Warehouse and factory operators move pallets between floor stores, conveyors and low racks all day, and it is hard to staff that work. They need a driverless pallet stacker that finds its way, picks up a pallet, carries it and sets it down at height. The operator owns the trucks and pays for their repairs. Wear parts, battery and drive must therefore be within reach of an ordinary workshop. It is a middle-priced product, built at about 300 a year.

The trucks work indoors on dry, level floors among people on foot, and must satisfy ISO 3691-4. The pallets measure 1,000 × 1,200 mm and are entered from the 1,000 mm side. Their openings are 100 mm high, with 750 mm clear between the outer blocks and a centre block up to 200 mm wide. No boards cross the floor under the openings.

Existing charging stations deliver 28.8 V at 90 A. Two sprung contacts press on the truck's right flank, 455 and 525 mm above the floor.

| Need | Target or limit |
|---|---|
| Payload, centred 600 mm from the fork face | 1,200 kg |
| Fork top, raised | at least 1,700 mm |
| Lifting speed, laden | at least 100 mm/s |
| Travel speed, forks low | at least 1.8 m/s |
| Width | at most 960 mm |
| Length with forks | at most 2,000 mm |
| Height, driving / fully raised | at most 2,200 / 2,600 mm |
| Turning radius | at most 1,350 mm |
| Own mass | at most 1,000 kg |
| Running time per charge | 8 h |
| Placing accuracy | ±15 mm |

The designer's answer:

**What holds up the load**

The payload weighs 11.8 kN and sits 600 mm out from the fork face. A counterbalanced truck has its front axle on the truck's side of that face. At the 1,000 kg limit its own centre of mass would have to lie 1,200 × 0.6 / 1,000 = 0.72 m from the axle. The length limit leaves only 780 mm of body, so that fails. Legs that straddle the pallet fail too, because the pallet is wider than the truck may be.

The pallets leave the floor open, so I run two support legs under the forks. Their load rollers are centred 1,145 mm behind the bumper and the load centre lies at 1,150 mm. The payload thus rests on the rollers and hardly changes the load at the drive end, which I estimate at 7 kN.

The 100 mm opening sets the heights. Lowered, the fork top is at 88 mm. The 85 mm load rollers rise into windows in the fork skin. Each leg has two rollers in a rocking bogie, which shares the load over floor joints.

**Drive beside the battery**

A central drive wheel with a caster each side would pull straight. At the full 960 mm width it leaves about 300 mm beside the drive plate, and the battery needs 318 mm over its guides. So the wheel goes 190 mm left of centre, the battery goes on the right, and one sprung twin-wheel caster stands below it.

The drive wheel is 230 × 75 mm polyurethane and carries about 4.1 kN.
- **Rolling:** at 2% resistance the laden truck needs 2,060 × 9.81 × 0.02 = 404 N, or 46 N m at the wheel. The drive gives 160 N m rated, and the inverter holds it to that: the motor's peak of 400 N m would need a friction of 0.85, more than the tyre can hold.
- **Speed:** 1,000°/s at the wheel is 2.0 m/s. Through the 20:1 gear case the motor turns at 3,330 rpm, and it is allowed 3,400.
- **Braking:** both brake stages give 12 × 20 = 240 N m, or 2.1 kN at the tyre. That needs a friction of 0.51, which is close to the tyre's grip. On dust it may slide, and forks first sooner, because braking then takes weight off the drive wheel. The scanners' fields therefore have to be set by laden stops on dust, measured in both directions. The first stage alone stops the empty truck.

The gear case hangs under a sealed crossed-roller ring, 115 × 240 × 28 mm. A 90-tooth ring gear, an 18-tooth pinion and a 40:1 planetary reduce the servo by 200:1, for 200 N m rated. Turning the wheel on the spot takes about 4,100 × 0.7 × 0.025 = 72 N m. Steel pins stop the steering just past 90° each way.

The traction motor swivels with the wheel. Its six cables rise on the steering axis and hang free for 740 mm between two clamps, so 90° of steering twists them by about 120° a metre.

**Mast and hydraulics**

A single-stage mast is simpler. For a fork top at 1,700 mm its rails reach about 2,085 mm, and a navigation laser that looks over them brings the truck to about 2,160 mm. That passes by 40 mm and leaves no reserve of lift. I take two stages: the inner mast rises 920 mm, and two leaf chains double this to 1,840 mm at the forks.

Doubling the travel doubles the force. With my estimates of 128 kg for the carriage and 110 kg for the inner mast, the rams need 2 × 13.0 + 1.1 = 27.1 kN. Two 36 mm plungers give 29.6 kN at 150 bar, with 3% taken off for friction. The pump's 7 l/min over 2,036 mm² moves them at 57 mm/s, so the forks rise at 115 mm/s. Each LH0844 chain carries 6.5 kN against a strength of 44.5 kN.

The overhanging load also twists the carriage. About the chains it makes 11.8 kN × 741 mm = 8.7 kN m. Rollers 308 mm apart turn that into 14 kN each, or roughly 710 MPa on the steel track, and about 750 with the carriage's own weight. The rails are therefore S355 mast channel with 14 mm walls. Bronze thrust screws set the side play to 0.3 mm, which spares us machining the welded mast.

**Forks and legs**

Each fork is a folded 5 mm skin over two 15 mm spines of S355. Just past the heel plates an evenly spread load makes 2.5 kN m in each fork. The spines alone would see 200 MPa, and the skin relieves them. At the heel, 12 mm plates double each spine.

Each leg carries about 6.6 kN. Where it leaves the mast the moment is 6.6 × 0.67 = 4.4 kN m. The 120 × 50 × 8 mm tube would see about 120 MPa there, right beside the cross welds of mast rail and heel plate. So the root is solid plate, and the tube starts at 720 mm, where the moment has fallen to 2.8 kN m.

At the tube's own depth of 50 mm the root would see 88 MPa, and by my estimate about 225 MPa at its worst weld corner. A weld good for 90 MPa over two million cycles stands that for 2,000,000 × (90 / 225)³ = 128,000 full loads. At an assumed 20 pallets an hour a truck lifts 400,000 in 20,000 h. The root is therefore 65 mm deep. It grows toward the floor, since the lowered forks pass 3 mm above it, and clears the floor by 15 mm, which level floors allow. As the section grows, the corner's stress falls to 225 × (50 / 65)² = 133 MPa, good for about 620,000 full loads.

**Making 300 a year**

The frame is laser- or plasma-cut plate, flame-cut leg roots with milled ends, folded sheet and sawn section, drilled in jigs, welded and powder coated. That needs no dies, and parts that locate each other can carry their own holes. The hood curves both ways, so it is vacuum formed in 4.4 mm ABS over one raised tool. The console and the sensor head need bosses and thin walls all round; they are the only injection mouldings. Gear case, motors, cylinders, power pack, battery, scanners and rollers are bought.

**Power, sight and safety**

The charging stations fix a 24 V system. The battery holds 24 × 180 = 4.3 kWh. On the right flank two copper bars sit at the contacts' heights. A contactor keeps the plus bar cut off from the battery until the truck is at rest and a monitor has read the charger's voltage across both bars.

The navigation laser stands on a post above the body. The post is dowelled to the bridge, so it keeps its bearing when refitted. Safety scanners at both front corners watch the way ahead and the flanks, and a third looks out between the legs under the raised forks. A safety controller also reads speed, steering angle and fork height, and can drop the drives, the lowering valve and the brake relay.

The oil hoses bend to an inside radius of 78.5 mm, where 75 is allowed. The fork sensors' cable runs over a pulley beside one chain, and a spring keeps it taut.

**Assembly and repair**

The welded chassis gets its bogies and caster first. The drive is built on a bench and lowered through a 286 mm hole in the deck. The widest part that passes it, the ring gear, measures 276 mm, so the whole drive also lifts out upward. Cylinders and mast follow, then the electronics rack and the power tray, the battery, the post and the hood.

For repairs, four screws free the hood. With the bar behind its foot and the battery's two screws removed and the plug pulled, the battery slides out forward. The tray comes out as one unit when the drive has to be lifted. Each cylinder leaves toward the forks with the mast in place. The load rollers lift out of the legs with their bogies, and five bolts hold the drive wheel.

**Check against the brief**

- **Payload:** lifting force not shown yet, 29.6 kN against 27.1; that margin also has to cover the friction of mast rollers and sheaves, and errors in my masses. The friction has to be worked out, and the plungers must grow if it takes more. Structure to be tested; I estimate 180 MPa at the fork heels and about 133 MPa at the worst weld corner on the leg roots. A weld that sees the full 180 MPa stands only 2,000,000 × (90 / 180)³ = 250,000 full loads, short of the assumed 400,000, which allow 154 MPa. The stress at the welds has to be worked out before release, and above that the 12 mm heel plates must grow thicker.
- **Pallet:** met. Forks 680 mm over both, 292 mm between them, 88 mm high. The tips stand 20 mm past a pallet that touches the fork face.
- **Conveyors and racks:** open. The legs reach about 950 mm past the fork face and need 85 mm of free height above the floor. Do the buyer's conveyors and racks leave that?
- **Raised fork top:** met, 1,928 mm against 1,700.
- **Lifting speed:** met by calculation, 115 mm/s against 100.
- **Travel speed:** met by calculation with the bumper first, 2.0 m/s against 1.8. Missed forks first, where the safety controller allows 0.8 m/s, and only 0.3 m/s while the lowered carriage blocks the rear scanner. More would take a rear scanner whose field reaches further past the fork tips. Is 0.8 m/s enough for the buyer's runs forks first?
- **Width:** met, 868 mm of 960 over the stop buttons.
- **Length:** met, 1,784 mm of 2,000 including the joystick.
- **Height:** met, 1,966 mm of 2,200 driving and 2,360 mm of 2,600 raised.
- **Turning radius:** met, 1,200 mm of 1,350 about the midpoint between the bogies.
- **Mass:** planned at 860 kg. My sum of the parts is nearer 900 kg without cables, chains and oil. To be weighed; the limit has room.
- **Running time:** to be tested. 4.3 kWh at an assumed mean of 450 W lasts 9.6 h. But 20 full lifts an hour take 24 × 130 × 16 × 20 / 3,600 = 277 W and the electronics over 100 W, which leaves little for driving. The mean has to be worked out for the buyer's routes, and the battery may have to grow.
- **Placing accuracy:** to be tested.
- **Charging contacts:** met, bars centred at 455 and 525 mm.
- **ISO 3691-4:** to be assessed.
- **Cost:** not costed.

The main weakness is the narrow track of 486 mm. I estimate that the laden truck tips sideways at about 7° at full lift, so it may only creep with a raised load, and only on level floors. The safety controller holds it to 0.3 m/s then, and a tilt test with full load and lift has to show that it stands safely. The forks are also too wide for 800 mm pallets with 600 mm between the outer blocks.

The leg roots and fork heels must be tested for the truck's life, the tilt test passed and the scanners' fields set before a truck is released. By then I also need your answers on the speed forks first and the room for the legs.

design.py (build123d, millimetres) builds the pieces and their assembly, and ends with product, the parts list, where each made piece names the folder of its shop programs. Its other words: bodies: what moves as one, the first standing still; joins: how the copies of a body hold; joints: a tree, each at 0 in the pose drawn; stops: copies that meet at the end of a range; couples: gears, screws, belts and cables; rolls: how it runs on the floor; cables: drawn only; order: each copy with the way it comes from, and how far; show: about six seconds of the product at work; along: threaded on before the wire is fixed; carries: the load of its use; yearly: how many are made in a year; spec: the ratings, loads, sizes and flows of such a product; drives: what moves each axis; tools: tool points with their payload; unit: two parts of one bought reducer or screw; tolerances: datums, sizes and fits that matter, by piece. Part 1 of 5:

FILE: design.py
"""Driverless pallet stacker, 1,200 kg. x across, y from the bumper to the fork tips, z up; forks at travelling height."""
from functools import cache
from math import acos, atan2, comb, cos, degrees, hypot, radians, sin, sqrt, tan
from re import findall

from build123d import *


BOTH = (-1, 1)
X, Y, Z = Vector(1, 0, 0), Vector(0, 1, 0), Vector(0, 0, 1)
CUT = Mode.SUBTRACT
CLEAR = {3: 3.4, 4: 4.5, 5: 5.5, 6: 6.6, 8: 9, 10: 11, 12: 13.5, 14: 15}
PITCH = {3: 0.5, 4: 0.7, 5: 0.8, 6: 1, 8: 1.25, 10: 1.5, 12: 1.75, 14: 2}
CSK = 2.24  # head of ISO 10642, in diameters


def polar(r, angle):
    return r * cos(radians(angle)), r * sin(radians(angle))


def circle_of(d, count, first=0):
    return [polar(d / 2, first + 360 * k / count) for k in range(count)]


def corners(dx, dy, x=0, y=0):
    return [(x + i * dx, y + j * dy) for i in BOTH for j in BOTH]


def paired(*points):
    return [(s * x, y) for x, y in points for s in BOTH]


def ears(size, at=(0, 0)):
    """Screw holes in the two mounting ears of a cased unit."""
    w, h, _ = size
    rows = (0,) if h < 90 else (-h / 2 + 12, h / 2 - 12)
    return [(at[0] + s * (w / 2 + EAR / 2), at[1] + v) for s in BOTH for v in rows]


# Chassis
HALF, PLATE = 420, 8
INSIDE = HALF - PLATE
CLEARANCE = 30
CORNER = 72
SIDE_END, SIDE_TOP, SIDE_FOOT, SKIRT_Y, SKIRT_Z = 400, 1184, 45, 277, 100
DECK_TOP, DECK_T, DECK_WINDOW = 330, 25, (160, 310, 130, 315, 25)  # the battery covers the window
BULKHEAD_T = 20
BUMPER_FOOT, POCKET_TOP, POCKET_X, POCKET_Y = 112, 245, 235, 197
GUARD_SCREWS_Z, GUARD_SCREW_IN, TAB_W, TAB_H, TAB_LAP = (130, 214), 22, 60, 114, 20
FOOT_Z, FOOT_H, FOOT_END, FOOT_SCREWS_Y, HANGER_X, HANGER_W, HANGER_H = 55, 27, 350, (290, 332), 165, 36, 100
FOOT_MID = FOOT_Z + FOOT_H / 2
PACKING = 1.6  # foot guard and shelf go in with this much room a side, and an ISO 7089 washer fills it at each screw
SIDE_FILLET, SIDE_HOLE, CORNER_SCREW_Z, CORNER_SCREW_ANGLE = 25, (378, 733), 283, 14
VENT_ROWS, VENT_Z, VENT_PITCH, VENT_H, VENT_REAR, VENT_RIB, VENT_MARGIN = 13, 860, 20, 8, 305, 272, 50
EYE_AT, EYE = (376, 1132), (42, 24)
CROWN_T, CROWN_R, CROWN_TOP, CROWN_END = 3, 170, 1219, 383

# Hood, panel and console
HOOD_Y, HOOD_FOOT, HOOD_WALL, HOOD_HALF = 6, DECK_TOP + 2, 4.4, INSIDE - 1
HOOD_BEND_Z, HOOD_ARCS = 830, ((412, 55), (273, 29))  # radius and angle of the two arcs over the top
HOOD_FLAT = 6  # between the arcs, for the panel's form
SHOULDER_X, SHOULDER_W = 305, 120
SHOULDER_DROP = (66, 70, 62, 70, 160, 82, 36)  # Bezier ordinates of the seam's depth, from foot to top
HOOD_STRAIGHT = HOOD_BEND_Z - HOOD_FOOT
HOOD_RUN = HOOD_STRAIGHT + HOOD_FLAT + sum(r * radians(a) for r, a in HOOD_ARCS)
HOOD_WINDOW = (140, 950, 1158)  # half width, lower and upper edge
HOOD_SCREWS = paired((110, 360), (170, 728))
HOOD_BAR, HOOD_BAR_SCREWS = (270, 25, 50), paired((60, 23))  # screwed down, so that the battery slides out
LEDGE_T, LEDGE_W, LEDGE_FRONT, LEDGE_TOP, LEDGE_FOOT, LEDGE_HOLES = 3, 50, 278, 1207, 1182, paired((14, 1190))  # carry the hood's top edge
LEDGE_PAD, LEDGE_PAD_Y = (LEDGE_W, 40, 12), 326  # presses on the hood and shuts the notch under the chain anchor
PANEL_T, PANEL_FOOT, PANEL_HALF, PANEL_END, PANEL_LIFT, PANEL_R = 4, 230, (130, 312), 68, 0.8, 22
PANEL_WINDOW = (17, 53)  # angles of its lower and upper edge
POD_TILT, POD_PROUD, POD_WALL, POD_DEPTH = 30, 12, 3, 75
POD_FACE, POD_BASE = (172, -105, 192), (186, -118, 206)  # half width, lower and upper end
POD_SCREW_X, POD_SCREW_ANGLES, POD_INSERT_UP = 157, (21, 39), 9.5
SCREEN_AT, SCREEN, BEZEL, DISPLAY_BODY, DISPLAY_SCREWS = 66, (171, 128), (260, 185, 8), (225, 150, 40), (121, 80)
KNOB_AT, KEYS_AT, KEYS = ((-122, -63), (-84, -63)), (35, -63), (200, 40, 2)
DISPLAY_PLUG, KEYS_DUCT = (-60, -40), 12
BUTTON_HOLE = 22.3  # IEC 60947-5-1
LIMITER_HOLE, LIMITER_FLANGE = 8, 1

# Mast, closed
STROKE, MAST_UP = 920, 135
FORK_UP = 2 * MAST_UP
RAIL_TRACK, RAIL_W, RAIL_WALL, RAIL_GAP = 78, 44, 14, 3  # mast channel; its rollers are bought in the grade that leaves 0.7 of play
RAIL_DEPTH = RAIL_TRACK + 2 * RAIL_WALL
OUTER_X, MAST_FRONT, OUTER_TOP = 354, 373, 1360
TRACK_Y, MAST_REAR = MAST_FRONT + RAIL_DEPTH / 2, MAST_FRONT + RAIL_DEPTH
INNER_X, INNER_Y, INNER_FOOT, INNER_TOP = OUTER_X - RAIL_W - RAIL_GAP, TRACK_Y + 4, 88, 1397
BULKHEAD_Y = MAST_FRONT - BULKHEAD_T
ROLLER_SET = 0.3  # toward the flange that the load presses each roller on, so that the laden mast stands plumb
MAST_ROLLERS = [(TRACK_Y - ROLLER_SET, 126), (TRACK_Y + ROLLER_SET, 412)]
FORK_ROLLERS = [(INNER_Y - ROLLER_SET, 124), (INNER_Y + ROLLER_SET, 432)]
ROLLER_D, ROLLER_BORE, ROLLER_SEAT, ROLLER_W, STUB_COLLAR, STUB_HOLE = 77.3, 35, 35.03, 28, 2, 35  # 26 of tread: 750 MPa on the track at rated load
STUB_SPIGOT, STUB_BEVEL = STUB_HOLE - 0.1, 10  # each stub is welded from behind, in a bevel of 45 degrees that is filled and dressed flush
PLUG_M, PLUG_L, PLUG_HEAD, PLUG_RELIEF, PLUG_SLOT, PLUG_RECESS = 12, 22, (24, 6), (9.4, 3), (2, 2.5), (25, 7)
SIDE_PLAY = 0.3  # each thrust plug is screwed out to this, from 4 under to 3 over its place, and locked by a set screw behind it
HEAD_T, HEAD_HALF, HEAD_FRONT, HEAD_KNEE, HEAD_BAR, HEAD_WING = 30, 404, 247, 325, 80, 190
TIE_T, TIE_Z, TIE_NOTCH = 12, (95, 215), (40, 20)
RAM_X, RAM_Y, ROD_D, BARREL_D, BARREL_Z, PORT_Z = 379, 410, 36, 48, (208, 1340), 235
RAM_FOOT_T, RAM_SOCKET, RAM_SPIGOT = 20, 24, 23.6
ROD_SEAT, ROD_SLEEVE, ROD_HOLE = (17, 30, 9), (10.5, 14), 20  # the cross head floats 3 each way on a spherical washer, DIN 6319
ROD_BUFFER, ROD_BUFFER_SQUEEZE = (14.2, 30, 6), 1  # holds the rod to its seat, and takes up the scatter of the plate's thickness
BIG_WASHER = (CLEAR[10], 30, 2.5)
COLLAR_T, COLLAR_R, COLLAR_OUT, KEEPER_Y = 15, BARREL_D / 2 + 0.4, 32, 29.4
KEEPER_Z = BARREL_Z[1] - COLLAR_T / 2
HOSE_AT, HOSE_D, HOSE_BEND = (RAM_X, 270), 13, 85  # EN 857 1SC, DN 6, 225 bar, which bends to an inside radius of 75
BRIDGE_Z, BRIDGE_T, BRIDGE_FRONT = 1255, 20, 250
BRIDGE_TOP = BRIDGE_Z + BRIDGE_T
CHAIN_X, CHAIN_D, SHEAVE_Y, SHEAVE_Z, SHEAVE_R, SHEAVE_W, SHEAVE_PIN = 225, 12, 364, 1340, 45, 26, 25
CHAIN_FRONT, CHAIN_REAR = SHEAVE_Y - SHEAVE_R, SHEAVE_Y + SHEAVE_R
NEEDLE, SHEAVE_BORE, SHEAVE_HUB = (25, 32, 30), 31.97, (50, 32)  # HK 2530-2RS, pressed into a hub that is wider than the rim
LUG_T, LUG_GAP, LUG_R = 10, SHEAVE_HUB[1] + 2, 28
PULLEY_X, PULLEY_W, PULLEY_BORE = 39 - CHAIN_X, 12, 14
ANCHOR_D, ANCHOR_HEAD, ANCHOR_M, ANCHOR_STUD, ANCHOR_EYE = 26, 26, 14, 46, (5.2, 20)
ANCHOR_SLOT, ANCHOR_COMB = (4.4, 14), 8.4  # a slot for each pair of inner plates of leaf chain LH0844, ISO 4347, laced 4 x 4, 44.5 kN
ADJUSTER_STUD, ADJUSTER_UP = 66, 20  # 13 of travel each way
CHAIN_PIN, CHAIN_PIN_GROOVE = (5.09, 30), (4, ANCHOR_D + 0.2, 0.74)  # DIN 6799: diameter, start, width
COWL_T, COWL_X, COWL_Z, COWL_WING, COWL_SCREW_X = 3, 407, 1223, (292, 390, 1322), 300
BLIND_TAP = (15, 18)  # depth of thread and of its drill
STOP_AT = (362, 1262)
WIRE_AT, WIRE_BOX = (-140, 290), (46, 60, 32)
DUCT_Y, DUCT_D, STOP_DUCT, ANCHOR_NOTCH = 335, 28, (283, 329), (CHAIN_X - 17, CHAIN_X + 17, 338)
LIMIT_AT = ((60, 150), (-75, TIE_Z[1] + STROKE - 8))

# Carriage and forks, lowered
FORK_SPAN, FORK_W, FORK_H, FORK_T, FORK_R, FORK_TOP = 680, 194, 55, 5, 7, 88  # enter the 100 high opening of an ISO 6780 pallet, 1000 x 1200
FORK_X = (FORK_SPAN - FORK_W) / 2
FORK_FACE, FORK_L, FORK_NOSE, FORK_TIP_R, FORK_TIP_H = 550, 1220, 170, 36, 26
FORK_WINDOW = (100, 160)  # over the load rollers
BACK_Y, BACK_T, BACK_TOP, BACK_WINDOW = 492, 20, 520, (220, 130, 400)
HEEL_Y = BACK_Y + BACK_T
NOSE_Y = FORK_FACE + FORK_L - FORK_NOSE
SPINE_T, SPINE_STEP, SPINE_UPPER, SPINE_END, HEEL_R = 15, 270, 14, NOSE_Y - 15, 20
HEEL_T, HEEL_END, HEEL_DROP, HEEL_DEEP, HEEL_NOTCH = 12, 740, 8, 620, (40, 10)  # a plate doubles each spine round the heel
SPINE_X = FORK_W / 2 - HEEL_T - SPINE_T / 2  # the spines pass the leg with 10 a side
FORK_LEAD, FORK_CLIPS, FORK_CLIP = (SPINE_X + SPINE_T / 2 + 3.5, 60), (760, 1140, 1520), (7, 20, 12)  # the tip sensor's lead, between spine and flange
HEEL_CLIP = (FORK_W / 2 + FORK_CLIP[0] / 2, 640)
CHEEK_T, CHEEK_Y, CHEEK_Z = 15, 394, (88, 470)
CHEEK_X = INNER_X - RAIL_W - RAIL_GAP
BAR_Y, BAR_Z, BAR_T, TENSIONER = 392, 290, 20, (22, 80)
SKIRT_T = 4
TIP_SCREWS, TIP_EYE = (118, 140), 9
PALLET_EYE, HUB_AT, HUB = (-95, 130), (0, 200), (70, 50, 24)

# Legs
LEG_W, LEG_H, LEG_WALL, LEG_R, LEG_END, LEG_NOSE, LEG_TIP_R, LEG_TIP_H, LEG_DROOP = 120, 50, 8, 10, 1300, 200, 36, 16, 6
LEG_Z, LEG_TOP = CLEARANCE + LEG_H / 2, CLEARANCE + LEG_H
RAIL_TAPS = [(s * (RAM_Y + KEEPER_Y - TRACK_Y), KEEPER_Z - LEG_TOP) for s in BOTH]
BOGIE_Y, BOGIE_SPAN, LEG_WINDOW, LEG_WINDOW_R = 1145, 55, (210, 96), 10
LEG_TIE_W, LEG_ROOT = 100, 720  # the leg is solid plate as far as this
ROOT_R, ROOT_LAND, ROOT_TOE = 25, 7, 37  # the root spreads under mast rail and heel plate, which stand on it, and leaves the ram's screw free
ROOT_DROP, ROOT_RAMP = 15, (80, 20)  # it reaches that much lower than the tube, and rises to it between these distances from the weld
TENON, TENON_LEAD, SPLICE_GAP = (24, 102, 33), 3, 4  # backs the tube's butt weld, which goes through the wall and is dressed flush
TENON_STEP = (LEG_H - TENON[2]) / 2
TENON_X = LEG_ROOT - SPLICE_GAP - MAST_FRONT
ROOT_RELIEF = 9  # of the carriage plate, round the root's radius
LOAD_D, LOAD_W, AXLE_D, BUSH_D, BUSH_FLANGE = 85, 70, 20, 24, (30, 4)
ROCKER_T, ROCKER_R, ROCKER_X, ROLL_PIN = 10, 19, 42, 5
AXLE_SHIM = 1.5  # leaves each roller 1 of end play between its pinned rockers
ROCKER_EYES = [(-BOGIE_SPAN, LOAD_D / 2 - LEG_Z), (0, 0), (BOGIE_SPAN, LOAD_D / 2 - LEG_Z)]

# Drive and steering, about the steering axis
STEER_AT, WHEEL_D, WHEEL_W, WHEEL_BOLTS = (-190, 195), 230, 75, circle_of(72, 5, 90)
MODULE, RING_TEETH, PINION_TEETH, BACKLASH, FACE = 3, 90, 18, 0.2, 25
CENTRES = MODULE * (RING_TEETH + PINION_TEETH) / 2
CASE_TOP, RING_H, RING_HUB, NECK_D, LAY_X, SPUR, BEVEL = 274, 30, 165, 115, -70, 55 / 15, 60 / 11
SLEW_D, SLEW_H, SLEW_PILOT, SLEW_SEAT, SLEW_COUNTERBORE = 240, 28, 240.15, 2, (14, 8.6)  # crossed roller ring RU178, 115 x 240 x 28, with plain holes in both rings
SLEW_Z = CASE_TOP + RING_H
INNER_BOLTS, OUTER_BOLTS, MOTOR_BOLTS, BRAKE_BOLTS = circle_of(139, 12, 15), circle_of(217, 12), circle_of(170, 4, 45), circle_of(112, 3, 60)
DRIVE_T, DRIVE_X, DRIVE_HALF, DRIVE_BORE, DECK_BORE = 20, (-165, 225), 155, 190, 286
DRIVE_TOP = DECK_TOP + DRIVE_T
DRIVE_BOLTS = [(x, s * y) for x, y in ((-138, 128), (110, 133), (198, 128)) for s in BOTH]
DRIVE_DOWELS, LOCATOR_D, LOCATOR_SEAT, LOCATOR_L = [(-145, -95), (205, 95)], 8, 7.98, 24  # ISO 2338, pressed in by half their length
ADAPTOR_H, ADAPTOR_NECK, ADAPTOR_D, ADAPTOR_STEP, ADAPTOR_SINK, LUG_Z, LUG_L = 46, 170, 190, 20, 16, 36, 50
MOTOR_Z = SLEW_Z + SLEW_H + ADAPTOR_H
MOTOR_H, BRAKE_H, ENCODER_H = 200, 40, 30
BRAKE_HUB, BRAKE_SHOULDER, BRAKE_GROOVE = (34, 2, 28), 25, (19, 28.1, 1.3)  # the hub is keyed between a shoulder and a circlip DIN 471: diameter, start, width
BRAKE_KEY_Z = MOTOR_H + sum(BRAKE_HUB[1:]) / 2
BRAKE_TOP = MOTOR_Z + MOTOR_H + BRAKE_H
LOOP_FOOT, LOOP_ARCH, LOOP_END = 694, 1060, (-315, STEER_AT[1], 854)  # the motor's cables hang free for 740 between two clamps, and twist 120 degrees a metre
LOOP_T, LOOP_ROOF, LOOP_RING, LOOP_STAND, LOOP_STAND_HOLES = 4, (-12, 92), (64, 90), (47, 81, 28), [(69, s * 18) for s in BOTH]
CLAMP, CLAMP_FORK, CLAMP_SCREWS = (28, 76, 16), (16, 24), [(5, s * 31) for s in BOTH]
LOOP_PHASES, LOOP_SIGNALS = [(0, y) for y in (-18, 0, 18)], [(10, y) for y in (-12, 0, 12)]
STOP_PINS, STOP_L, DOWEL_D, DOWEL_SEAT = [polar(108.5, s * 80) for s in BOTH], 45, 12.01, 11.97  # ISO 8734 12m6, pressed in
HEAD_PILOT, HEAD_BOLTS = 70, corners(35, 35, CENTRES)
SHAFT_D, KEY, KEY_SEAT, PINION_H = 20, (6, 22), 5.97, 29
HOME_X, HOME_SCREWS, HOME_T = -135.5, [(-152, s * 16) for s in BOTH], 3
NIP_T, NIP_HALF, NIP_FLANGE, NIP_FLOOR, NIP_X = 2, 48, 74, 265, (95, 135, 202)  # guard round the steering's mesh
NIP_SCREWS = [(175, s * 62) for s in BOTH]
CASTER_AT, CASTER_D, CASTER_TRAIL, CASTER_TOP, CASTER_BOLTS = (235, 205), 125, 35, 175, corners(68, 40)
STIRRUP_T, STIRRUP_W, STIRRUP_FRONT = 10, 220, 152

# Post and head
POST_HALF, POST_Y, POST_T, POST_TOP, ARM_TOP, ARM_END = 95, (170, 210), 3, 1745, 1338, 362
POST_FOOT_T, POST_BOLTS, POST_ACCESS = 20, corners(60, 27, 0, 302), 20
POST_DOWELS = paired((84, 302))  # keep the laser's bearing when the post is refitted
ARM_Z = BRIDGE_TOP + POST_FOOT_T
FLARE_R, FLARE_ANGLE, FLARE_TAIL = 90, 72, 12
FLARE_Z = POST_TOP - (FLARE_R + POST_T) * sin(radians(FLARE_ANGLE)) - FLARE_TAIL * cos(radians(FLARE_ANGLE))
BAR_HALF, BAR_FRONT, BAR_PLATE, BAR_H, BAR_WALL, BAR_R, BAR_SLOT = 228, 17, 5, 56, 3, 16, (195, 116, 151)
BAR_FLOOR = POST_TOP + BAR_PLATE
BAR_SCREWS, HEAD_BOSS, INSERT, HEAD_SPACER, DRAFT = ((207, 38), (207, 189)), (8.6, 8), (5, 6), 45, 1
LAMP_Y, AERIAL_AT, LASER_Y, LASER_Z, LASER_DUCT = 98, (153, 80), 83, 1850, 22
PILLAR_D, PILLARS, LASER_PLATE_T, LASER_SCREWS = 14, [(-40, 100), (40, 100), (0, 42)], 6, corners(22, 26, 0, LASER_Y)
PILLAR_H = LASER_Z - LASER_PLATE_T - BAR_FLOOR
CAMERA_AT, CAMERA, CAMERA_TILT, CAMERA_WINDOW = (100, 46, POST_TOP + 2), (96, 30, 28), 35, (28, 69)  # looks ahead, past the console
CAMERA_HOLES, CAMERA_LUG = paired((7, 18)), (38, 72, 25)

# Electrics
EAR, EAR_T = 14, 5
SCANNER_Z, SCANNER_OUT, SCANNER_SCREWS, SCANNER_SHELF_T = 165, 8, corners(35, 26, 0, -12), 6
REAR_SCANNER_Y, REAR_SCANNER, REAR_DUCT = 428, (80, 72, 50), (0, 96)  # looks out under the raised forks
REAR_SCANNER_SCREWS = ears(REAR_SCANNER, (0, REAR_SCANNER_Y - MAST_FRONT - LEG_TIE_W / 2))
SCANNER_DUCT, CHARGE_DUCTS, SERVO_DUCT, HOSE_DUCT = (385, 150), [(385, 180), (385, 210)], (-74, 165), 28
SHELF_Z, SHELF_T, SHELF_LIP, SHELF_FRONT_HALF, SHELF_SIDE_Y = 750, 6, 40, 275, (125, 344)
SHELF_SIDE_SCREW, SHELF_REAR_SCREWS = (326, 728), [(x, 772) for x in (-366, -195, 366)]
BATTERY_DUCTS, BATTERY_CAN_DUCT, LEAD_GLAND = {"plus": (20, 38), "minus": (-16, 38)}, (-19, 82), 20  # left of the battery's way out, where the pulled plug hangs
SHELF_DUCTS = {56: [STEER_AT], 40: [SERVO_DUCT], HOSE_DUCT: paired(HOSE_AT), 22: [BATTERY_CAN_DUCT, *CHARGE_DUCTS, *paired(SCANNER_DUCT)], LEAD_GLAND: list(BATTERY_DUCTS.values())}
DECK_DUCTS = {HOSE_DUCT: paired(HOSE_AT), 22: paired(SCANNER_DUCT)}
CROWN_DUCTS = {DUCT_D: [(0, DUCT_Y)], 22: [(PULLEY_X, DUCT_Y), (-155, DUCT_Y)], 14: paired(STOP_DUCT)}
BATTERY_X, BATTERY_Y, BATTERY_H, RUNNER = (62, 336), (75, 350), 370, (16, 14)
GUIDE, GUIDE_T, GUIDE_FRONT, GUIDE_PLAY = 20, 4, 45, 2  # angles over the runners: the battery slides straight, and stays level until its grips are clear of the shelf
GUIDE_OUT = RUNNER[0] + GUIDE_PLAY + GUIDE_T
CONNECTOR_AT, CONNECTOR, CONNECTOR_PLUG, CONNECTOR_NOSE = (215, 50, 530), (75, 42, 70), 60, (65, 32, 25)  # DIN 43589, 320 A; the plug pulls out to the left
CONNECTOR_POLES = {"plus": 22, "can": 0, "minus": -22}
ISOLATOR_AT, ISOLATOR_HOLE, HANDLE = (120, 620), 56, (60, 35, 90)
BATTERY_SCREWS = [(x, BATTERY_Y[0] - 25) for x in (90, 308)]
PUMP_AT, PUMP_BOLTS = (100, 255), corners(25, 73)
INVERTER_AT, INVERTER = (-290, 195), (180, 140, 60)
SERVO_AT, SERVO = (-110, 85), (110, 80, 35)
SERVO_POSTS = {"plus": (-40, -20), "minus": (-10, -20), "U": (10, 22), "V": (28, 22), "W": (46, 22)}
SWITCHGEAR_Y, TERMINAL_GAP, CONTACTOR, FUSE = 109, 64, (84, 50, 70), (84, 26, 70)
SWITCHGEAR_X = {"monitor": 16, "pump": 58, "pump fuse": 100, "steering fuse": 130, "main": 172, "main fuse": 214, "logic fuse": 244, "charge fuse": 274, "charge": 316}
MONITOR_PLUGS = paired((9, 0))
BUSBAR_W, BUSBAR_T, BUSBAR_HOLE = 24, 5, 10  # the holes take up the places of the units
BUSBARS = {"battery": ("front", "main", "main fuse", "logic fuse", "charge fuse"), "switched": ("rear", "pump fuse", "steering fuse", "main"),
           "pump": ("front", "pump", "pump fuse"), "charge": ("rear", "charge fuse", "charge")}  # the row of terminals, and the units that it joins
MINUS_AT, MINUS_BAR = (-268, 70), (132, 28, 14)
MINUS_POSTS = {name: (55 - 22 * k, 0) for k, name in enumerate(("battery", "charge", "pump", "inverter", "steering", "converter"))}
TERMINAL_D, TERMINAL_H, TERMINAL_L, TERMINAL_WASHER = 18, 5, 20, (16, 2)  # an M8 screw clamps a bar and a lug at most, 8.5 thick, with 9.5 of thread in the post
LUG_REACH, LUG_SIZES = 19, {50: (3.5, 20, 14, 30), 25: (2.5, 18, 11, 26), 6: (1.2, 16, 7, 16)}  # angled lugs by mm2: thickness and width of the palm, diameter and height of the barrel
PHASE_LUGS = {"inverter": (2, 15, 9, 30, 180), "servo": (1.2, 15, 7, 24, 90)}  # straight lugs: thickness and width of the palm, diameter and end of the barrel, and the way that it lies
RACK_T, RACK_HALF, RACK_Z, RACK_SCREWS = 8, 368, (885, 1180), [*paired((345, 905), (355, 1015)), (-10, 1165), (39, 905)]
RACK_Y = BULKHEAD_Y - RACK_T
RACK_UNITS = {"computer": ((-230, 1112), (200, 120, 60)), "router": ((-60, 930), (130, 70, 35)), "safety": ((110, 1113), (170, 90, 70)), "converter": ((230, 930), (140, 70, 40)),
              "relay": ((-250, 930), (70, 70, 35))}
HORN_AT, HORN = (95, 915), (44, 50, 30)
BOARD_AT, BOARD, BOARD_HOLES, SPACER_H = (290, 1115), (140, 110, 1.6), corners(65, 50), 10
BOARD_ROWS = {-42: ("supply", "switch", "horn", "fan", "valve", "pump", "left lamp", "right lamp", "pressure"),
              42: ("computer", "safety", "inverter", "servo", "battery", "hub", "top", "bottom")}
BOARD_PLUGS = {name: (13.5 * k - 54, y) for y, row in BOARD_ROWS.items() for k, name in enumerate(row)}
FAN_AT, FAN, FAN_SCREWS, FAN_BRACKET_T, FAN_BRACKET_X = (256, 985), (92, 25), corners(41.25, 41.25), 4, -408
FAN_BRACKET_SCREWS = [(-386, FAN_AT[1] + s * 62) for s in BOTH]
CHARGE_AT, CHARGE_BLOCK, CHARGE_BAR, CHARGE_SINK, CHARGE_R = (235, 490), (200, 140, 12), (160, 30, 6), 4, 7
CHARGE_STUDS, CHARGE_SCREWS, CHARGE_BORE, CHARGE_GRIP = corners(55, 35), corners(89, 60), 13, 5
CHARGE_POST, CHARGE_NOSE, CHARGE_LUG = (20, 16), (14, CHARGE_BLOCK[2] - CHARGE_SINK + 0.2), (2, 10, 30)  # the post bears on the bar, so that no plastic is in the clamped joint
INVERTER_POSTS = {name: (INVERTER_AT[0] + 35, INVERTER_AT[1] + y) for name, y in (("plus", -70), ("U", -18), ("V", 0), ("W", 18), ("minus", 70))}
PUMP_POSTS, PUMP_PORTS, PUMP_COIL, PUMP_AXIS, PUMP_TOP = {"plus": (-120, -25), "minus": (-185, -25)}, paired((22, HOSE_AT[1] - PUMP_AT[1])), (0, -30), 80, 145
PUMP_POST_TOP = PUMP_TOP - 5
PUMP_GAUGE_Z = 120
MOTOR_POSTS, MOTOR_POST_H = [(-86, y) for y in (-18, 0, 18)], 15
WIRE_DUCT = (-208, WIRE_AT[1])
BACK_DUCT, BACK_DUCT_D = (FORK_X - FORK_W / 2 - 14, HUB_AT[1] - 70), 18

# Tapped holes of the plates: place and thread
LEDGE_SCREWS = [(s * CHAIN_X + x, z) for s in BOTH for x, z in LEDGE_HOLES]
DECK_DOWELS = [(STEER_AT[0] + x, STEER_AT[1] + y) for x, y in DRIVE_DOWELS]
BULKHEAD_TAPS = [(*p, 6) for p in SHELF_REAR_SCREWS + RACK_SCREWS + FAN_BRACKET_SCREWS + LEDGE_SCREWS]
DECK_TAPS = [(STEER_AT[0] + x, STEER_AT[1] + y, 12) for x, y in DRIVE_BOLTS] + [(STEER_AT[0] + x, STEER_AT[1] + y, 6) for x, y in NIP_SCREWS]
DECK_TAPS += [(*p, 8) for p in BATTERY_SCREWS + HOOD_BAR_SCREWS]
BRIDGE_TAPS = [(*p, 10) for p in POST_BOLTS] + [(WIRE_AT[0] - y, WIRE_AT[1] + x, 5) for x, y in ears((WIRE_BOX[0], 0, 0))]
INVERTER_SCREWS = [(INVERTER_AT[0] - y, INVERTER_AT[1] + x) for x, y in ears(INVERTER)]
SWITCHGEAR_SCREWS = [(x, SWITCHGEAR_Y + y) for x in SWITCHGEAR_X.values() for y, _ in ears(CONTACTOR)] + ears(MINUS_BAR, MINUS_AT)
SHELF_UNIT_SCREWS = INVERTER_SCREWS + ears(SERVO, SERVO_AT) + SWITCHGEAR_SCREWS
LOOP_STAND_SCREWS = [(LOOP_END[0] - x, LOOP_END[1] - y) for x, y in LOOP_STAND_HOLES]
SHELF_TAPS = [(*p, 5) for p in SHELF_UNIT_SCREWS + LOOP_STAND_SCREWS] + [(PUMP_AT[0] + x, PUMP_AT[1] + y, 6) for x, y in PUMP_BOLTS]
RACK_UNIT_SCREWS = [p for at, size in (*RACK_UNITS.values(), (HORN_AT, HORN)) for p in ears(size, at)]
BOARD_POSTS = [(BOARD_AT[0] + x, BOARD_AT[1] + y) for x, y in BOARD_HOLES]
RACK_TAPS = [(*p, 5) for p in RACK_UNIT_SCREWS] + [(*p, 3) for p in BOARD_POSTS]
CHARGE_TAPS = [(CHARGE_AT[0] + u, CHARGE_AT[1] + v, 6) for u, v in CHARGE_SCREWS]
TAB_TAPS = [(TAB_LAP + GUARD_SCREW_IN - TAB_W / 2, z - sum(GUARD_SCREWS_Z) / 2, 8) for z in GUARD_SCREWS_Z]
HANGER_TAPS = [(0, FOOT_H / 2, 8)]
BACK_TAPS = [(*p, 5) for p in ears(HUB, HUB_AT)]

# Turned pieces: (diameter, z) round the section
SEAT_END = STUB_COLLAR + ROLLER_W
PLUG_FACE = RAIL_W + RAIL_GAP - RAIL_WALL - SIDE_PLAY
STUB = [(0, -RAIL_WALL), (STUB_SPIGOT - 2, -RAIL_WALL), (STUB_SPIGOT, 1 - RAIL_WALL), (STUB_SPIGOT, 0), (45, 0), (45, STUB_COLLAR),
        (ROLLER_SEAT, STUB_COLLAR), (ROLLER_SEAT, SEAT_END - 1), (ROLLER_SEAT - 2, SEAT_END), (0, SEAT_END)]
PLUG = [(0, -PLUG_L), (PLUG_M - 2.5, -PLUG_L), (PLUG_M, 1.25 - PLUG_L), (PLUG_M, 0), (PLUG_HEAD[0], 0), (PLUG_HEAD[0], PLUG_HEAD[1] - 0.5), (PLUG_HEAD[0] - 1, PLUG_HEAD[1]), (0, PLUG_HEAD[1])]
RING_SHOULDER = [(RING_HUB, RING_H), (RING_HUB, FACE + 1.5), (RING_HUB + 3, FACE)]
SHEAVE_TREAD, SHEAVE_RIM, SHEAVE_GROOVE = 2 * SHEAVE_R - CHAIN_D, 96, 21
SHEAVE_RIM_Z, SHEAVE_GROOVE_Z = ([(SHEAVE_HUB[1] + s * w) / 2 for s in BOTH] for w in (SHEAVE_W, SHEAVE_GROOVE))
PULLEY_RIM, PULLEY_GROOVE = 96, 7
PIN_GRIP = LUG_GAP + 2 * LUG_T
PIN_D, PIN_HEAD, PIN_JOURNAL, PIN_TAIL = 24.97, (32, 5), (13.85, 18), 6
PIN_SHIM = 1.4  # under the circlip, picked at assembly to suit the welded and coated lugs
PIN_GROOVES = [(23.9, PIN_GRIP + PIN_SHIM, 1.3), (12, -PIN_HEAD[1] - PULLEY_W - 2.35, 1.35)]  # DIN 471 and DIN 6799: diameter, start, width
AXLE_FIT, PIVOT_FIT, AXLE_L = 19.99, 19.96, 2 * ROCKER_X + ROCKER_T


# Features that the pieces share
def block(x0, x1, y0, y1, z0, z1, mode=Mode.ADD):
    with Locations(((x0 + x1) / 2, (y0 + y1) / 2, (z0 + z1) / 2)):
        return Box(abs(x1 - x0), abs(y1 - y0), abs(z1 - z0), mode=mode)


def peg(d, start, way, length, mode=Mode.ADD):
    with Locations(Plane(start, z_dir=way)):
        Cylinder(d / 2, length, align=(Align.CENTER, Align.CENTER, Align.MIN), mode=mode)


def pegs(d, points, z0, z1, mode=Mode.ADD):
    with Locations(*[(p[0], p[1], (z0 + z1) / 2) for p in points]):
        Cylinder(d / 2, abs(z1 - z0), mode=mode)


def sinks(m, points, z):
    """Countersinks in a face that looks up."""
    with Locations(*[(p[0], p[1], z) for p in points]):
        Cone(m / 2, m * CSK / 2, m * (CSK - 1) / 2, align=(Align.CENTER, Align.CENTER, Align.MAX), mode=CUT)


def stub_seat(back, way, t):
    """Hole for a roller stub, with the bevel for its weld at the back."""
    peg(STUB_HOLE, back, way, t, CUT)
    with Locations(Plane(back, z_dir=way)):
        Cone(STUB_HOLE / 2 + STUB_BEVEL, STUB_HOLE / 2, STUB_BEVEL, align=(Align.CENTER, Align.CENTER, Align.MIN), mode=CUT)


def locator_seats(points, z):
    """Blind reamed holes for locating dowels, in a face that looks up."""
    drill, floor = LOCATOR_D - 0.2, z - LOCATOR_L / 2 - 0.5
    pegs(LOCATOR_SEAT, points, z - LOCATOR_L / 2, z, CUT)
    pegs(drill, points, floor, z, CUT)
    with Locations(*[(x, y, floor) for x, y in points]):
        Cone(0, drill / 2, 0.3 * drill, align=(Align.CENTER, Align.CENTER, Align.MAX), mode=CUT)


def pierce(d, points):
    with Locations(*[p[:2] for p in points]):
        Circle(d / 2, mode=CUT)


def tapped(taps):
    for d in {t[2] for t in taps}:
        pierce(d, [t for t in taps if t[2] == d])


def pad(x0, x1, y0, y1, r=0, mode=Mode.ADD):
    with Locations(((x0 + x1) / 2, (y0 + y1) / 2)):
        RectangleRounded(x1 - x0, y1 - y0, r, mode=mode) if r else Rectangle(x1 - x0, y1 - y0, mode=mode)


def figure(points, plane=Plane.XY):
    """A polygon; a third number rounds that corner."""
    with BuildSketch(plane) as sketch:
        flat = [tuple(p[:2]) for p in points]
        turn = sum(a[0] * b[1] - b[0] * a[1] for a, b in zip(flat, flat[1:] + flat[:1]))
        Polygon(*(flat if turn > 0 else flat[::-1]), align=None)
        for x, y, r in (p for p in points if len(p) > 2):
            fillet(sketch.vertices().sort_by_distance((x, y, 0))[0], r)
    return sketch.sketch


def symmetric(half):
    """The outline whose right half is given."""
    return [*half, *[(-p[0], *p[1:]) for p in half[::-1]]]


def strip(points, inner, t, plane=Plane.XY):
    """Section of a folded sheet, from its centre line and inside radius."""
    with BuildSketch(plane) as sketch:
        with BuildLine():
            FilletPolyline(*points, radius=inner + t / 2)
        trace(line_width=t)
    return sketch.sketch


def turned(section):
    return figure([(d / 2, z) for d, z in section], Plane.XZ)


def ring(bore, d, z0, z1):
    return turned([(bore, z0), (d, z0), (d, z1), (bore, z1)])


def gear_outline(teeth):
    """Involute spur teeth of 20 degrees, a tooth on +X."""
    pitch = MODULE * teeth / 2
    base, tip, root = pitch * cos(radians(20)), pitch + MODULE, pitch - 1.25 * MODULE
    involute = lambda r: degrees(tan(acos(base / r)) - acos(base / r))
    half = lambda r: 90 / teeth - degrees(BACKLASH / 2 / pitch) + involute(pitch) - involute(max(r, base))
    low = root + 0.4 * MODULE
    foot = half(low) + degrees(0.2 * MODULE / root)
    edges = []
    for a in (360 * k / teeth for k in range(teeth)):
        for s in BOTH:
            edges.append(Edge.make_line(polar(root, a + s * foot), polar(low, a + s * half(low))))
            edges.append(Edge.make_three_point_arc(*[polar(r, a + s * half(r)) for r in (low, pitch, tip)]))
        edges.append(Edge.make_line(polar(tip, a - half(tip)), polar(tip, a + half(tip))))
        edges.append(Edge.make_line(polar(root, a + foot), polar(root, a + 360 / teeth - foot)))
    return Face(Wire(edges))


def run_at(angle):
    """Length along the hood's centre line, from its foot, to where it has turned by that angle."""
    (r1, a1), (r2, _) = HOOD_ARCS
    return HOOD_STRAIGHT + r1 * radians(min(angle, a1)) + (angle > a1) * (HOOD_FLAT + r2 * radians(angle - a1))


def crown(run, depth=0):
    """(y, z) at that length along the hood's centre line, and that far under its skin."""
    y, z, turn, left = HOOD_Y, HOOD_FOOT + min(run, HOOD_STRAIGHT), 0, max(run - HOOD_STRAIGHT, 0)
    for r, angle in HOOD_ARCS:
        step = min(left / r, radians(angle))
        y, z = y + r * (cos(turn) - cos(turn + step)), z + r * (sin(turn + step) - sin(turn))
        turn, left = turn + step, left - r * step
        flat = min(left, HOOD_FLAT)
        y, z, left = y + flat * sin(turn), z + flat * cos(turn), left - flat
    return y + depth * cos(turn), z - depth * sin(turn)


HOOD_END = crown(HOOD_RUN)[0]


def shoulder(run, x, under=0):
    """Depth of the hood's elliptical shoulder at x, for the skin or a face that lies under it."""
    n, t = len(SHOULDER_DROP) - 1, min(max(run / HOOD_RUN, 0), 1)
    seam = sum(d * comb(n, k) * t**k * (1 - t) ** (n - k) for k, d in enumerate(SHOULDER_DROP))
    axis = seam / (1 - sqrt(1 - ((HOOD_HALF - SHOULDER_X) / SHOULDER_W) ** 2))
    return axis - (axis - under) * sqrt(1 - ((x - SHOULDER_X) / (SHOULDER_W - under)) ** 2)


def hood_point(run, x, under=0):
    return crown(run, shoulder(run, x, under))


def hood_length(x, under):
    """How far the hood runs at x before it meets the plane of its rear edge."""
    run = HOOD_RUN
    for _ in range(15):
        run -= hood_point(run, x, under)[0] - HOOD_END
    return run


def hood_line(x, under=0, count=41):
    """(y, z) along the hood at x, from foot to rear edge."""
    return [hood_point(hood_length(x, under) * k / (count - 1), x, under) for k in range(count)]


HOOD_KNEE = run_at(HOOD_ARCS[0][1])
HOOD_SPANS = [0, HOOD_STRAIGHT, HOOD_KNEE, HOOD_KNEE + HOOD_FLAT]


def hood_edges(x, under):
    """The hood's straight, arc, flat and arc at x. On the shoulders they are free curves."""
    edges = []
    for k, (a, b) in enumerate(zip(HOOD_SPANS, [*HOOD_SPANS[1:], hood_length(x, under)])):
        points = [Vector(x, *hood_point(a + (b - a) * j / 8, x, under)) for j in range(9)]
        edges.append(Edge.make_spline(points, parameters=list(range(9))) if x > SHOULDER_X else Edge.make_three_point_arc(*points[::4]) if k % 2 else Edge.make_line(*points[::8]))
    return edges


def hood_section(x):
    outer, inner = hood_edges(x, 0), hood_edges(x, HOOD_WALL)
    return Face(Wire([*outer, Edge.make_line(outer[-1] @ 1, inner[-1] @ 1), *inner[::-1], Edge.make_line(inner[0] @ 0, outer[0] @ 0)]))


def seam_y(z):
    """Front edge of the side plate at that height."""
    line = hood_line(HOOD_HALF)
    return next(a[0] + (b[0] - a[0]) * (z - a[1]) / (b[1] - a[1]) for a, b in zip(line, line[1:]) if a[1] <= z <= b[1])


def on_hood(angle, x=0, depth=0):
    """Plane on the hood's skin: Y up the slope, Z outward."""
    return Plane((x, *crown(run_at(angle), depth)), x_dir=X, z_dir=(0, -cos(radians(angle)), sin(radians(angle))))


LAMP_SEATS = [Plane((s * (BAR_HALF - BAR_H / 2 * tan(radians(DRAFT))), LAMP_Y, BAR_H / 2), z_dir=(s * cos(radians(DRAFT)), 0, sin(radians(DRAFT)))) for s in BOTH]
CONSOLE = on_hood(POD_TILT, 0, -POD_PROUD)
POD_SCREWS = [Plane(on_hood(a, s * POD_SCREW_X, HOOD_WALL).origin, X, CONSOLE.z_dir) for a in POD_SCREW_ANGLES for s in BOTH]


def crown_band(first, last, near, far):
    """Section, on Plane.YZ, between two depths under the hood's skin and two lengths along it."""
    stops = [first, *[s for s in HOOD_SPANS[1:] if first < s < last], last]
    with BuildSketch(Plane.YZ) as sketch:
        with BuildLine():
            for depth in (near, far):
                for a, b in zip(stops, stops[1:]):
                    Line(crown(a, depth), crown(b, depth)) if b <= HOOD_STRAIGHT or a == HOOD_KNEE else ThreePointArc(*[crown(s, depth) for s in (a, (a + b) / 2, b)])
            for s in (first, last):
                Line(crown(s, near), crown(s, far))
        make_face()
    return sketch.sketch


def nose_outline(width, length, r):
    """Plan of a fork's or leg's nose: the right root corner, the end of the flank, and the flank's angle."""
    reach = hypot(width / 2, length - r)
    angle = degrees(acos(r / reach) - atan2(length - r, width / 2))
    x, y = polar(r, angle)
    return (width / 2, 0), (x, length - r + y), angle


# Chassis
def side_sketch():
    seam = [(y - 1, z + 1) for y, z in hood_line(HOOD_HALF, count=14)[1:-1]]
    with BuildSketch() as sketch:
        with BuildLine():
            Spline((CORNER, DECK_TOP), *seam, (HOOD_END, SIDE_TOP))
            Polyline((HOOD_END, SIDE_TOP), (SIDE_END, SIDE_TOP), (SIDE_END, BARREL_Z[0]), (MAST_REAR + PLATE, BARREL_Z[0]), (MAST_REAR + PLATE, SIDE_FOOT), (SKIRT_Y, SIDE_FOOT),
                     (SKIRT_Y, SKIRT_Z), (POCKET_Y, SKIRT_Z), (POCKET_Y, POCKET_TOP), (CORNER, POCKET_TOP), (CORNER, DECK_TOP))
        make_face()
        fillet(sketch.vertices().sort_by_distance((SIDE_END, BARREL_Z[0], 0))[0], SIDE_FILLET)
        for z in (VENT_Z + k * VENT_PITCH for k in range(VENT_ROWS)):
            front = round(seam_y(z) + VENT_MARGIN)
            for y0, y1 in ((front, VENT_RIB - 4), (VENT_RIB + 4, VENT_REAR)) if front < VENT_RIB - 20 else ((front, VENT_REAR),):
                with Locations(((y0 + y1) / 2, z)):
                    SlotOverall(y1 - y0, VENT_H, mode=CUT)
        with Locations(EYE_AT):
            SlotOverall(*EYE, rotation=90, mode=CUT)
        pierce(CLEAR[8], [(POCKET_Y + GUARD_SCREW_IN, z) for z in GUARD_SCREWS_Z] + [(y, FOOT_MID) for y in FOOT_SCREWS_Y] + [SIDE_HOLE])
        pierce(CLEAR[6], [SHELF_SIDE_SCREW])
    return sketch.sketch


def make_left_side():
    with BuildPart() as part:
        extrude(side_sketch(), PLATE, dir=Z)
    return part.part


def make_right_side():
    with BuildPart() as part:
        with BuildSketch():
            add(side_sketch())
            pierce(32, [(CHARGE_AT[0] + u, CHARGE_AT[1] + v) for u, v in CHARGE_STUDS])
            pierce(ISOLATOR_HOLE, [ISOLATOR_AT])
            tapped(CHARGE_TAPS)
        extrude(amount=PLATE, dir=Z)
    return part.part


def make_bulkhead():
    notch_x, notch_z = INSIDE - 26, EYE_AT[1] - 30  # room for a hook in the lifting eye
    horn = COWL_X - COWL_T - 0.5  # backs the cowl's wing under the stop button
    with BuildPart() as part:
        with BuildSketch():
            add(figure(symmetric([(INSIDE, CLEARANCE), (INSIDE, notch_z), (notch_x, notch_z, 8), (notch_x, SIDE_TOP + 6), (OUTER_X, SIDE_TOP + 20), (OUTER_X, COWL_Z),
                                  (horn, COWL_Z), (horn, COWL_Z + 20), (OUTER_X, COWL_Z + 20), (OUTER_X, BRIDGE_Z)])))
            pierce(28, paired((RAM_X, PORT_Z)))
            pierce(12, LIMIT_AT)
            pierce(22, [REAR_DUCT])
            tapped(BULKHEAD_TAPS)
        extrude(amount=BULKHEAD_T)
    return part.part


def make_deck():
    with BuildPart() as part:
        with BuildSketch():
            add(figure(symmetric([(INSIDE, PLATE, CORNER - PLATE), (INSIDE, BULKHEAD_Y)])))
            pierce(DECK_BORE, [STEER_AT])
            pad(*DECK_WINDOW, CUT)
            with Locations((STEER_AT[0] + CENTRES - 20, STEER_AT[1])):
                SlotCenterToCenter(40, 84, mode=CUT)
            for d, points in DECK_DUCTS.items():
                pierce(d, points)
            tapped(DECK_TAPS)
        extrude(amount=DECK_T)
        locator_seats(DECK_DOWELS, DECK_T)
    return part.part


CORNER_SCREWS = [Plane(Vector(s * (HALF - CORNER), CORNER, CORNER_SCREW_Z) + way * CORNER, z_dir=way) for s in BOTH for way in [Vector(*polar(1, 270 + s * (90 - CORNER_SCREW_ANGLE)))]]


def make_bumper():
    mid = HALF - PLATE / 2
    notch = [(PANEL_HALF[0] + 3, PANEL_FOOT - 3, PANEL_R + 3), (panel_half(0) + 4, DECK_TOP + 5)]
    with BuildPart() as part:
        extrude(strip([(-mid, CORNER + 10), (-mid, PLATE / 2), (mid, PLATE / 2), (mid, CORNER + 10)], CORNER - PLATE, PLATE, Plane.XY.offset(BUMPER_FOOT)), DECK_TOP - BUMPER_FOOT, dir=Z)
        block(-HALF, HALF, CORNER, 2 * CORNER, 0, DECK_TOP, CUT)
        for s in BOTH:
            block(s * POCKET_X, s * (HALF + 1), -1, CORNER + 1, 0, POCKET_TOP, CUT)
        extrude(figure(symmetric(notch), Plane.XZ), PLATE, dir=Y, mode=CUT)
        for x, z in paired(*[(POCKET_X - GUARD_SCREW_IN, z) for z in GUARD_SCREWS_Z]):
            peg(CLEAR[8], (x, 0, z), Y, PLATE, CUT)
        for screw in CORNER_SCREWS:
            peg(8, screw.origin, -screw.z_dir, PLATE + 1, CUT)
    return part.part


def make_crown_plate():
    sweep_angle = degrees(acos(sqrt(1 - ((INSIDE - SHOULDER_X) / CROWN_R) ** 2)))
    with BuildPart() as part:
        with BuildSketch(Plane.XZ.offset(-HOOD_END - 2)):
            with BuildLine():
                flat = Line((-SHOULDER_X, CROWN_TOP - CROWN_T / 2), (SHOULDER_X, CROWN_TOP - CROWN_T / 2))
                JernArc(flat @ 1, X, CROWN_R - CROWN_T / 2, -sweep_angle)
                JernArc(flat @ 0, -X, CROWN_R - CROWN_T / 2, sweep_angle)
            trace(line_width=CROWN_T)
        extrude(amount=CROWN_END - HOOD_END - 2, dir=Y)
        for s in BOTH:
            edge = degrees(acos(sqrt(1 - ((OUTER_X + 2 - SHOULDER_X) / CROWN_R) ** 2)))
            x, z = polar(2 * CROWN_R, 90 - edge)
            wedge = [(0, CROWN_TOP - CROWN_R), (s * SHOULDER_X, CROWN_TOP - CROWN_R), (s * (SHOULDER_X + x), CROWN_TOP - CROWN_R + z), (0, CROWN_TOP - CROWN_R + z)]
            extrude(figure(wedge, Plane.XZ.offset(-BULKHEAD_Y)), CROWN_END, dir=Y, mode=CUT)
        for d, points in CROWN_DUCTS.items():
            pegs(d, points, CROWN_TOP - CROWN_T, CROWN_TOP, CUT)
        with BuildSketch(Plane.XY.offset(CROWN_TOP)):
            x0, x1, y = ANCHOR_NOTCH
            pad(x0, x1, HOOD_END - 20, y, 8)
            mirror(about=Plane.YZ)
        extrude(amount=-CROWN_T, mode=CUT)
    return part.part


HOOD_BAR_AT = Vector(0, HOOD_Y + HOOD_WALL + HOOD_BAR[1] / 2, DECK_TOP + HOOD_BAR[2] / 2)


def make_hood_bar():
    _, w, h = HOOD_BAR
    with BuildPart() as part:
        Box(*HOOD_BAR)
        pegs(CLEAR[8], [(x, y - HOOD_BAR_AT.Y) for x, y in HOOD_BAR_SCREWS], -h / 2, h / 2, CUT)
        for x, z in HOOD_SCREWS[:2]:
            peg(6, (x, -w / 2, z - HOOD_BAR_AT.Z), Y, w, CUT)
    return part.part


def make_battery_guide():
    with BuildPart() as part:
        with BuildSketch():
            pad(0, GUIDE, 0, GUIDE)
            pad(GUIDE_T, GUIDE, GUIDE_T, GUIDE, mode=CUT)
        extrude(amount=BATTERY_Y[1] - GUIDE_FRONT)
    return part.part

def make_hood_ledge():
    t = LEDGE_T
    with BuildPart() as part:
        extrude(strip([(LEDGE_FRONT, LEDGE_TOP - t / 2), (BULKHEAD_Y - t / 2, LEDGE_TOP - t / 2), (BULKHEAD_Y - t / 2, LEDGE_FOOT)], t, t, Plane.YZ), LEDGE_W / 2, both=True)
        for x, z in LEDGE_HOLES:
            peg(CLEAR[6], (x, BULKHEAD_Y, z), -Y, t, CUT)
    return part.part


def make_heel_plate():
    with BuildPart() as part:
        with BuildSketch():
            pad(OUTER_X - RAIL_W, INSIDE, LEG_TOP, BARREL_Z[0])
        extrude(amount=PLATE)
    return part.part


def make_ram_foot():
    with BuildPart() as part:
        with BuildSketch():
            pad(OUTER_X, INSIDE, MAST_FRONT, MAST_REAR)
            pierce(RAM_SOCKET, [(RAM_X, RAM_Y)])
        extrude(amount=RAM_FOOT_T)
    return part.part


def make_ram_collar():
    """Open toward the forks: with its keeper out, the cylinder leaves without the mast."""
    back = OUTER_X - RAM_X
    with BuildPart() as part:
        with BuildSketch():
            add(figure([(back, -36), (COLLAR_OUT, -36, 31), (COLLAR_OUT, 38), (back, 38)]))
            Circle(COLLAR_R, mode=CUT)
            pad(back, 0, -14, 0, mode=CUT)
            pad(back, COLLAR_R, 0, 38, mode=CUT)
        extrude(amount=COLLAR_T)
        peg(CLEAR[6], (COLLAR_R, KEEPER_Y, COLLAR_T / 2), X, COLLAR_OUT, CUT)
    return part.part


def rail_section():
    """Mast channel: its back on X = 0, flanges toward +X."""
    with BuildSketch() as sketch:
        pad(0, RAIL_W, -RAIL_DEPTH / 2, RAIL_DEPTH / 2)
        pad(RAIL_WALL, RAIL_W, RAIL_WALL - RAIL_DEPTH / 2, RAIL_DEPTH / 2 - RAIL_WALL, mode=CUT)
    return sketch.sketch


def make_outer_rail():
    with BuildPart() as part:
        extrude(rail_section(), OUTER_TOP - LEG_TOP)
        for y, z in RAIL_TAPS:
            peg(6, (0, y, z), X, RAIL_WALL, CUT)
    return part.part


def make_bridge():
    with BuildPart() as part:
        with BuildSketch():
            pad(-OUTER_X, OUTER_X, BRIDGE_FRONT, MAST_FRONT)
            pierce(CLEAR[ANCHOR_M], paired((CHAIN_X, CHAIN_FRONT)))
            pierce(DUCT_D, [(0, DUCT_Y)])
            pierce(12, [(PULLEY_X, CHAIN_FRONT)])
            pierce(22, [WIRE_DUCT])
            tapped(BRIDGE_TAPS)
        extrude(amount=BRIDGE_T)
        locator_seats(POST_DOWELS, BRIDGE_T)
        for s in BOTH:
            peg(6, (s * COWL_SCREW_X, BRIDGE_FRONT, BRIDGE_T / 2), Y, BLIND_TAP[0], CUT)
            peg(5, (s * COWL_SCREW_X, BRIDGE_FRONT, BRIDGE_T / 2), Y, BLIND_TAP[1], CUT)
    return part.part


def make_stirrup():
    half, rise = (STIRRUP_W - STIRRUP_T) / 2, DECK_TOP - DECK_T - CASTER_TOP
    with BuildPart() as part:
        section = strip([(-half, rise), (-half, STIRRUP_T / 2), (half, STIRRUP_T / 2), (half, rise)], 12, STIRRUP_T, Plane.XZ.offset(CASTER_AT[1] - STIRRUP_FRONT))
        extrude(section, BULKHEAD_Y - STIRRUP_FRONT, dir=Y)
        pegs(10, CASTER_BOLTS, 0, STIRRUP_T, CUT)
    return part.part


def leg_section(width=LEG_W):
    with BuildSketch(Plane.YZ) as sketch:
        RectangleRounded(width, LEG_H, LEG_R)
        RectangleRounded(width - 2 * LEG_WALL, LEG_H - 2 * LEG_WALL, LEG_R - LEG_WALL, mode=CUT)
    return sketch.sketch


def leg_root_plan():
    """X along the leg from the bulkhead, Y outward. The shoulders of the tenon are the bevel of the weld."""
    half, tenon, end = LEG_W / 2, TENON[1] / 2, TENON_X + TENON[0]
    rail, side, rear = OUTER_X + ROOT_LAND - FORK_X, INSIDE - FORK_X, RAIL_DEPTH + PLATE
    nose = [(TENON_X - half + tenon, half), (TENON_X, tenon), (end - TENON_LEAD, tenon), (end, tenon - TENON_LEAD)]
    foot = [(rear, half, ROOT_R), (rear, side), (rear - ROOT_TOE, side), (rear - ROOT_TOE, rail, 15), (0, rail), (0, -half)]
    return figure([*[(x, -y) for x, y in nose], *nose[::-1], *foot])


def make_left_leg_root():
    face, cheek, end = LEG_H / 2, TENON[2] / 2, TENON_X + TENON[0]
    foot, (low, high) = -face - ROOT_DROP, ROOT_RAMP
    with BuildPart() as part:
        extrude(Pos(0, 0, foot) * leg_root_plan(), face - foot, dir=Z)
        extrude(figure([(TENON_X - low, foot), (TENON_X - high, -face), (end, -face), (end, foot)], Plane.XZ), LEG_W, both=True, mode=CUT)
        for s in BOTH:
            extrude(figure([(TENON_X - TENON_STEP, s * face), (TENON_X, s * cheek), (end, s * cheek), (end, s * face)], Plane.XZ), LEG_W / 2, both=True, mode=CUT)
    return part.part


def make_right_leg_root():
    with BuildPart() as part:
        add(make_left_leg_root())
        mirror(about=Plane.XY, mode=Mode.REPLACE)
    return part.part


def make_leg():
    length, bogie = LEG_END - LEG_ROOT, BOGIE_Y - LEG_ROOT
    with BuildPart() as part:
        extrude(leg_section(), length + LEG_H)
        split(bisect_by=Plane((length, 0, 0), z_dir=(cos(radians(LEG_DROOP)), 0, -sin(radians(LEG_DROOP)))), keep=Keep.BOTTOM)
        with BuildSketch():
            with Locations((bogie, 0)):
                RectangleRounded(*LEG_WINDOW, LEG_WINDOW_R)
        extrude(amount=LEG_H, both=True, mode=CUT)
        peg(BUSH_D, (bogie, -LEG_W / 2, 0), Y, LEG_W, CUT)
    return part.part


def make_leg_tie():
    with BuildPart() as part:
        extrude(leg_section(LEG_TIE_W), FORK_X - LEG_W / 2, both=True)
        pegs(5, REAR_SCANNER_SCREWS, LEG_H / 2 - LEG_WALL, LEG_H / 2, CUT)
    return part.part


def nose_plan(width, length, r):
    root, flank, _ = nose_outline(width, length, r)
    with BuildSketch() as sketch:
        with BuildLine():
            Polyline((-flank[0], flank[1]), (-root[0], 0), root, flank)
            ThreePointArc(flank, (0, length), (-flank[0], flank[1]))
        make_face()
    return sketch.sketch


def nose_skirt(width, length, r, root_h, tip_h):
    """A strip rolled round the nose under its plate; it hangs from z = 0 and grows shallower toward the tip."""
    root, flank, angle = nose_outline(width, length, r)
    inward, along = -Vector(*polar(1, angle)), (Vector(flank) - Vector(root)).normalized()
    start, end = Vector(root) + inward * SKIRT_T / 2 + along * SKIRT_T * tan(radians(angle)), Vector(flank) + inward * SKIRT_T / 2
    with BuildPart() as part:
        with BuildSketch():
            with BuildLine():
                Line(start, end)
                ThreePointArc(end, (0, length - SKIRT_T / 2), (-end.X, end.Y))
                Line((-end.X, end.Y), (-start.X, start.Y))
            trace(line_width=SKIRT_T)
        extrude(amount=root_h, dir=-Z)
        extrude(figure([(5, -root_h), (flank[1] - 6, -tip_h), (length + 1, -tip_h), (length + 1, -root_h)], Plane.YZ), width, both=True, mode=CUT)
    return part.part


def make_leg_nose():
    with BuildPart() as part:
        extrude(nose_plan(LEG_W, LEG_NOSE, LEG_TIP_R), FORK_T, dir=Z)
    return part.part


def make_leg_skirt():
    with BuildPart() as part:
        add(nose_skirt(LEG_W, LEG_NOSE, LEG_TIP_R, LEG_H - FORK_T - 1, LEG_TIP_H))
    return part.part


def make_rocker():
    with BuildPart() as part:
        with BuildSketch():
            low = ROCKER_EYES[0][1]
            with Locations((0, low)):
                SlotCenterToCenter(2 * BOGIE_SPAN, 2 * ROCKER_R)
            add(figure(symmetric([(BOGIE_SPAN - 14, low + ROCKER_R), (12, ROCKER_R, 15)])))
            pierce(AXLE_D, ROCKER_EYES)
        extrude(amount=ROCKER_T)
        for x, y in ROCKER_EYES:
            peg(ROLL_PIN, (x, -2 * ROCKER_R, ROCKER_T / 2), Y, 4 * ROCKER_R, CUT)
    return part.part


def cross_drilled_shaft(d, length):
    with BuildPart() as part:
        Cylinder(d / 2, length)
        chamfer(part.edges().filter_by(GeomType.CIRCLE), 1)
        for s in BOTH:
            peg(ROLL_PIN, (-d, 0, s * ROCKER_X), X, 2 * d, CUT)
    return part.part


def make_load_axle():
    return cross_drilled_shaft(AXLE_FIT, AXLE_L)


def make_bogie_pin():
    return cross_drilled_shaft(PIVOT_FIT, LEG_W)


# Guards at the floor
def make_scanner_guard():
    """About the centre of the bumper's corner: X outward, Y forward."""
    mid = CORNER - PLATE / 2
    with BuildPart() as part:
        section = strip([(mid, CORNER - POCKET_Y + 1), (mid, mid), (POCKET_X + 1 - HALF + CORNER, mid)], CORNER - PLATE, PLATE)
        extrude(section, (POCKET_TOP - 1 - BUMPER_FOOT) / 2, both=True)
    return part.part


def make_guard_tab():
    with BuildPart() as part:
        with BuildSketch():
            RectangleRounded(TAB_W, TAB_H, 5)
            tapped(TAB_TAPS)
        extrude(amount=PLATE)
    return part.part


SCANNER_SEAT = Rot(0, 0, -45) * Pos(0, SCANNER_OUT)


def make_scanner_shelf():
    r, back = CORNER - PLATE, -85
    with BuildPart() as part:
        with BuildSketch():
            add(figure([(r, r, r), (back, r), (back, 10), (10, back), (r, back)]))
            pierce(CLEAR[5], [tuple((SCANNER_SEAT * Pos(*p)).position) for p in SCANNER_SCREWS])
            pierce(22, [tuple(SCANNER_SEAT.position)])
        extrude(amount=SCANNER_SHELF_T)
    return part.part
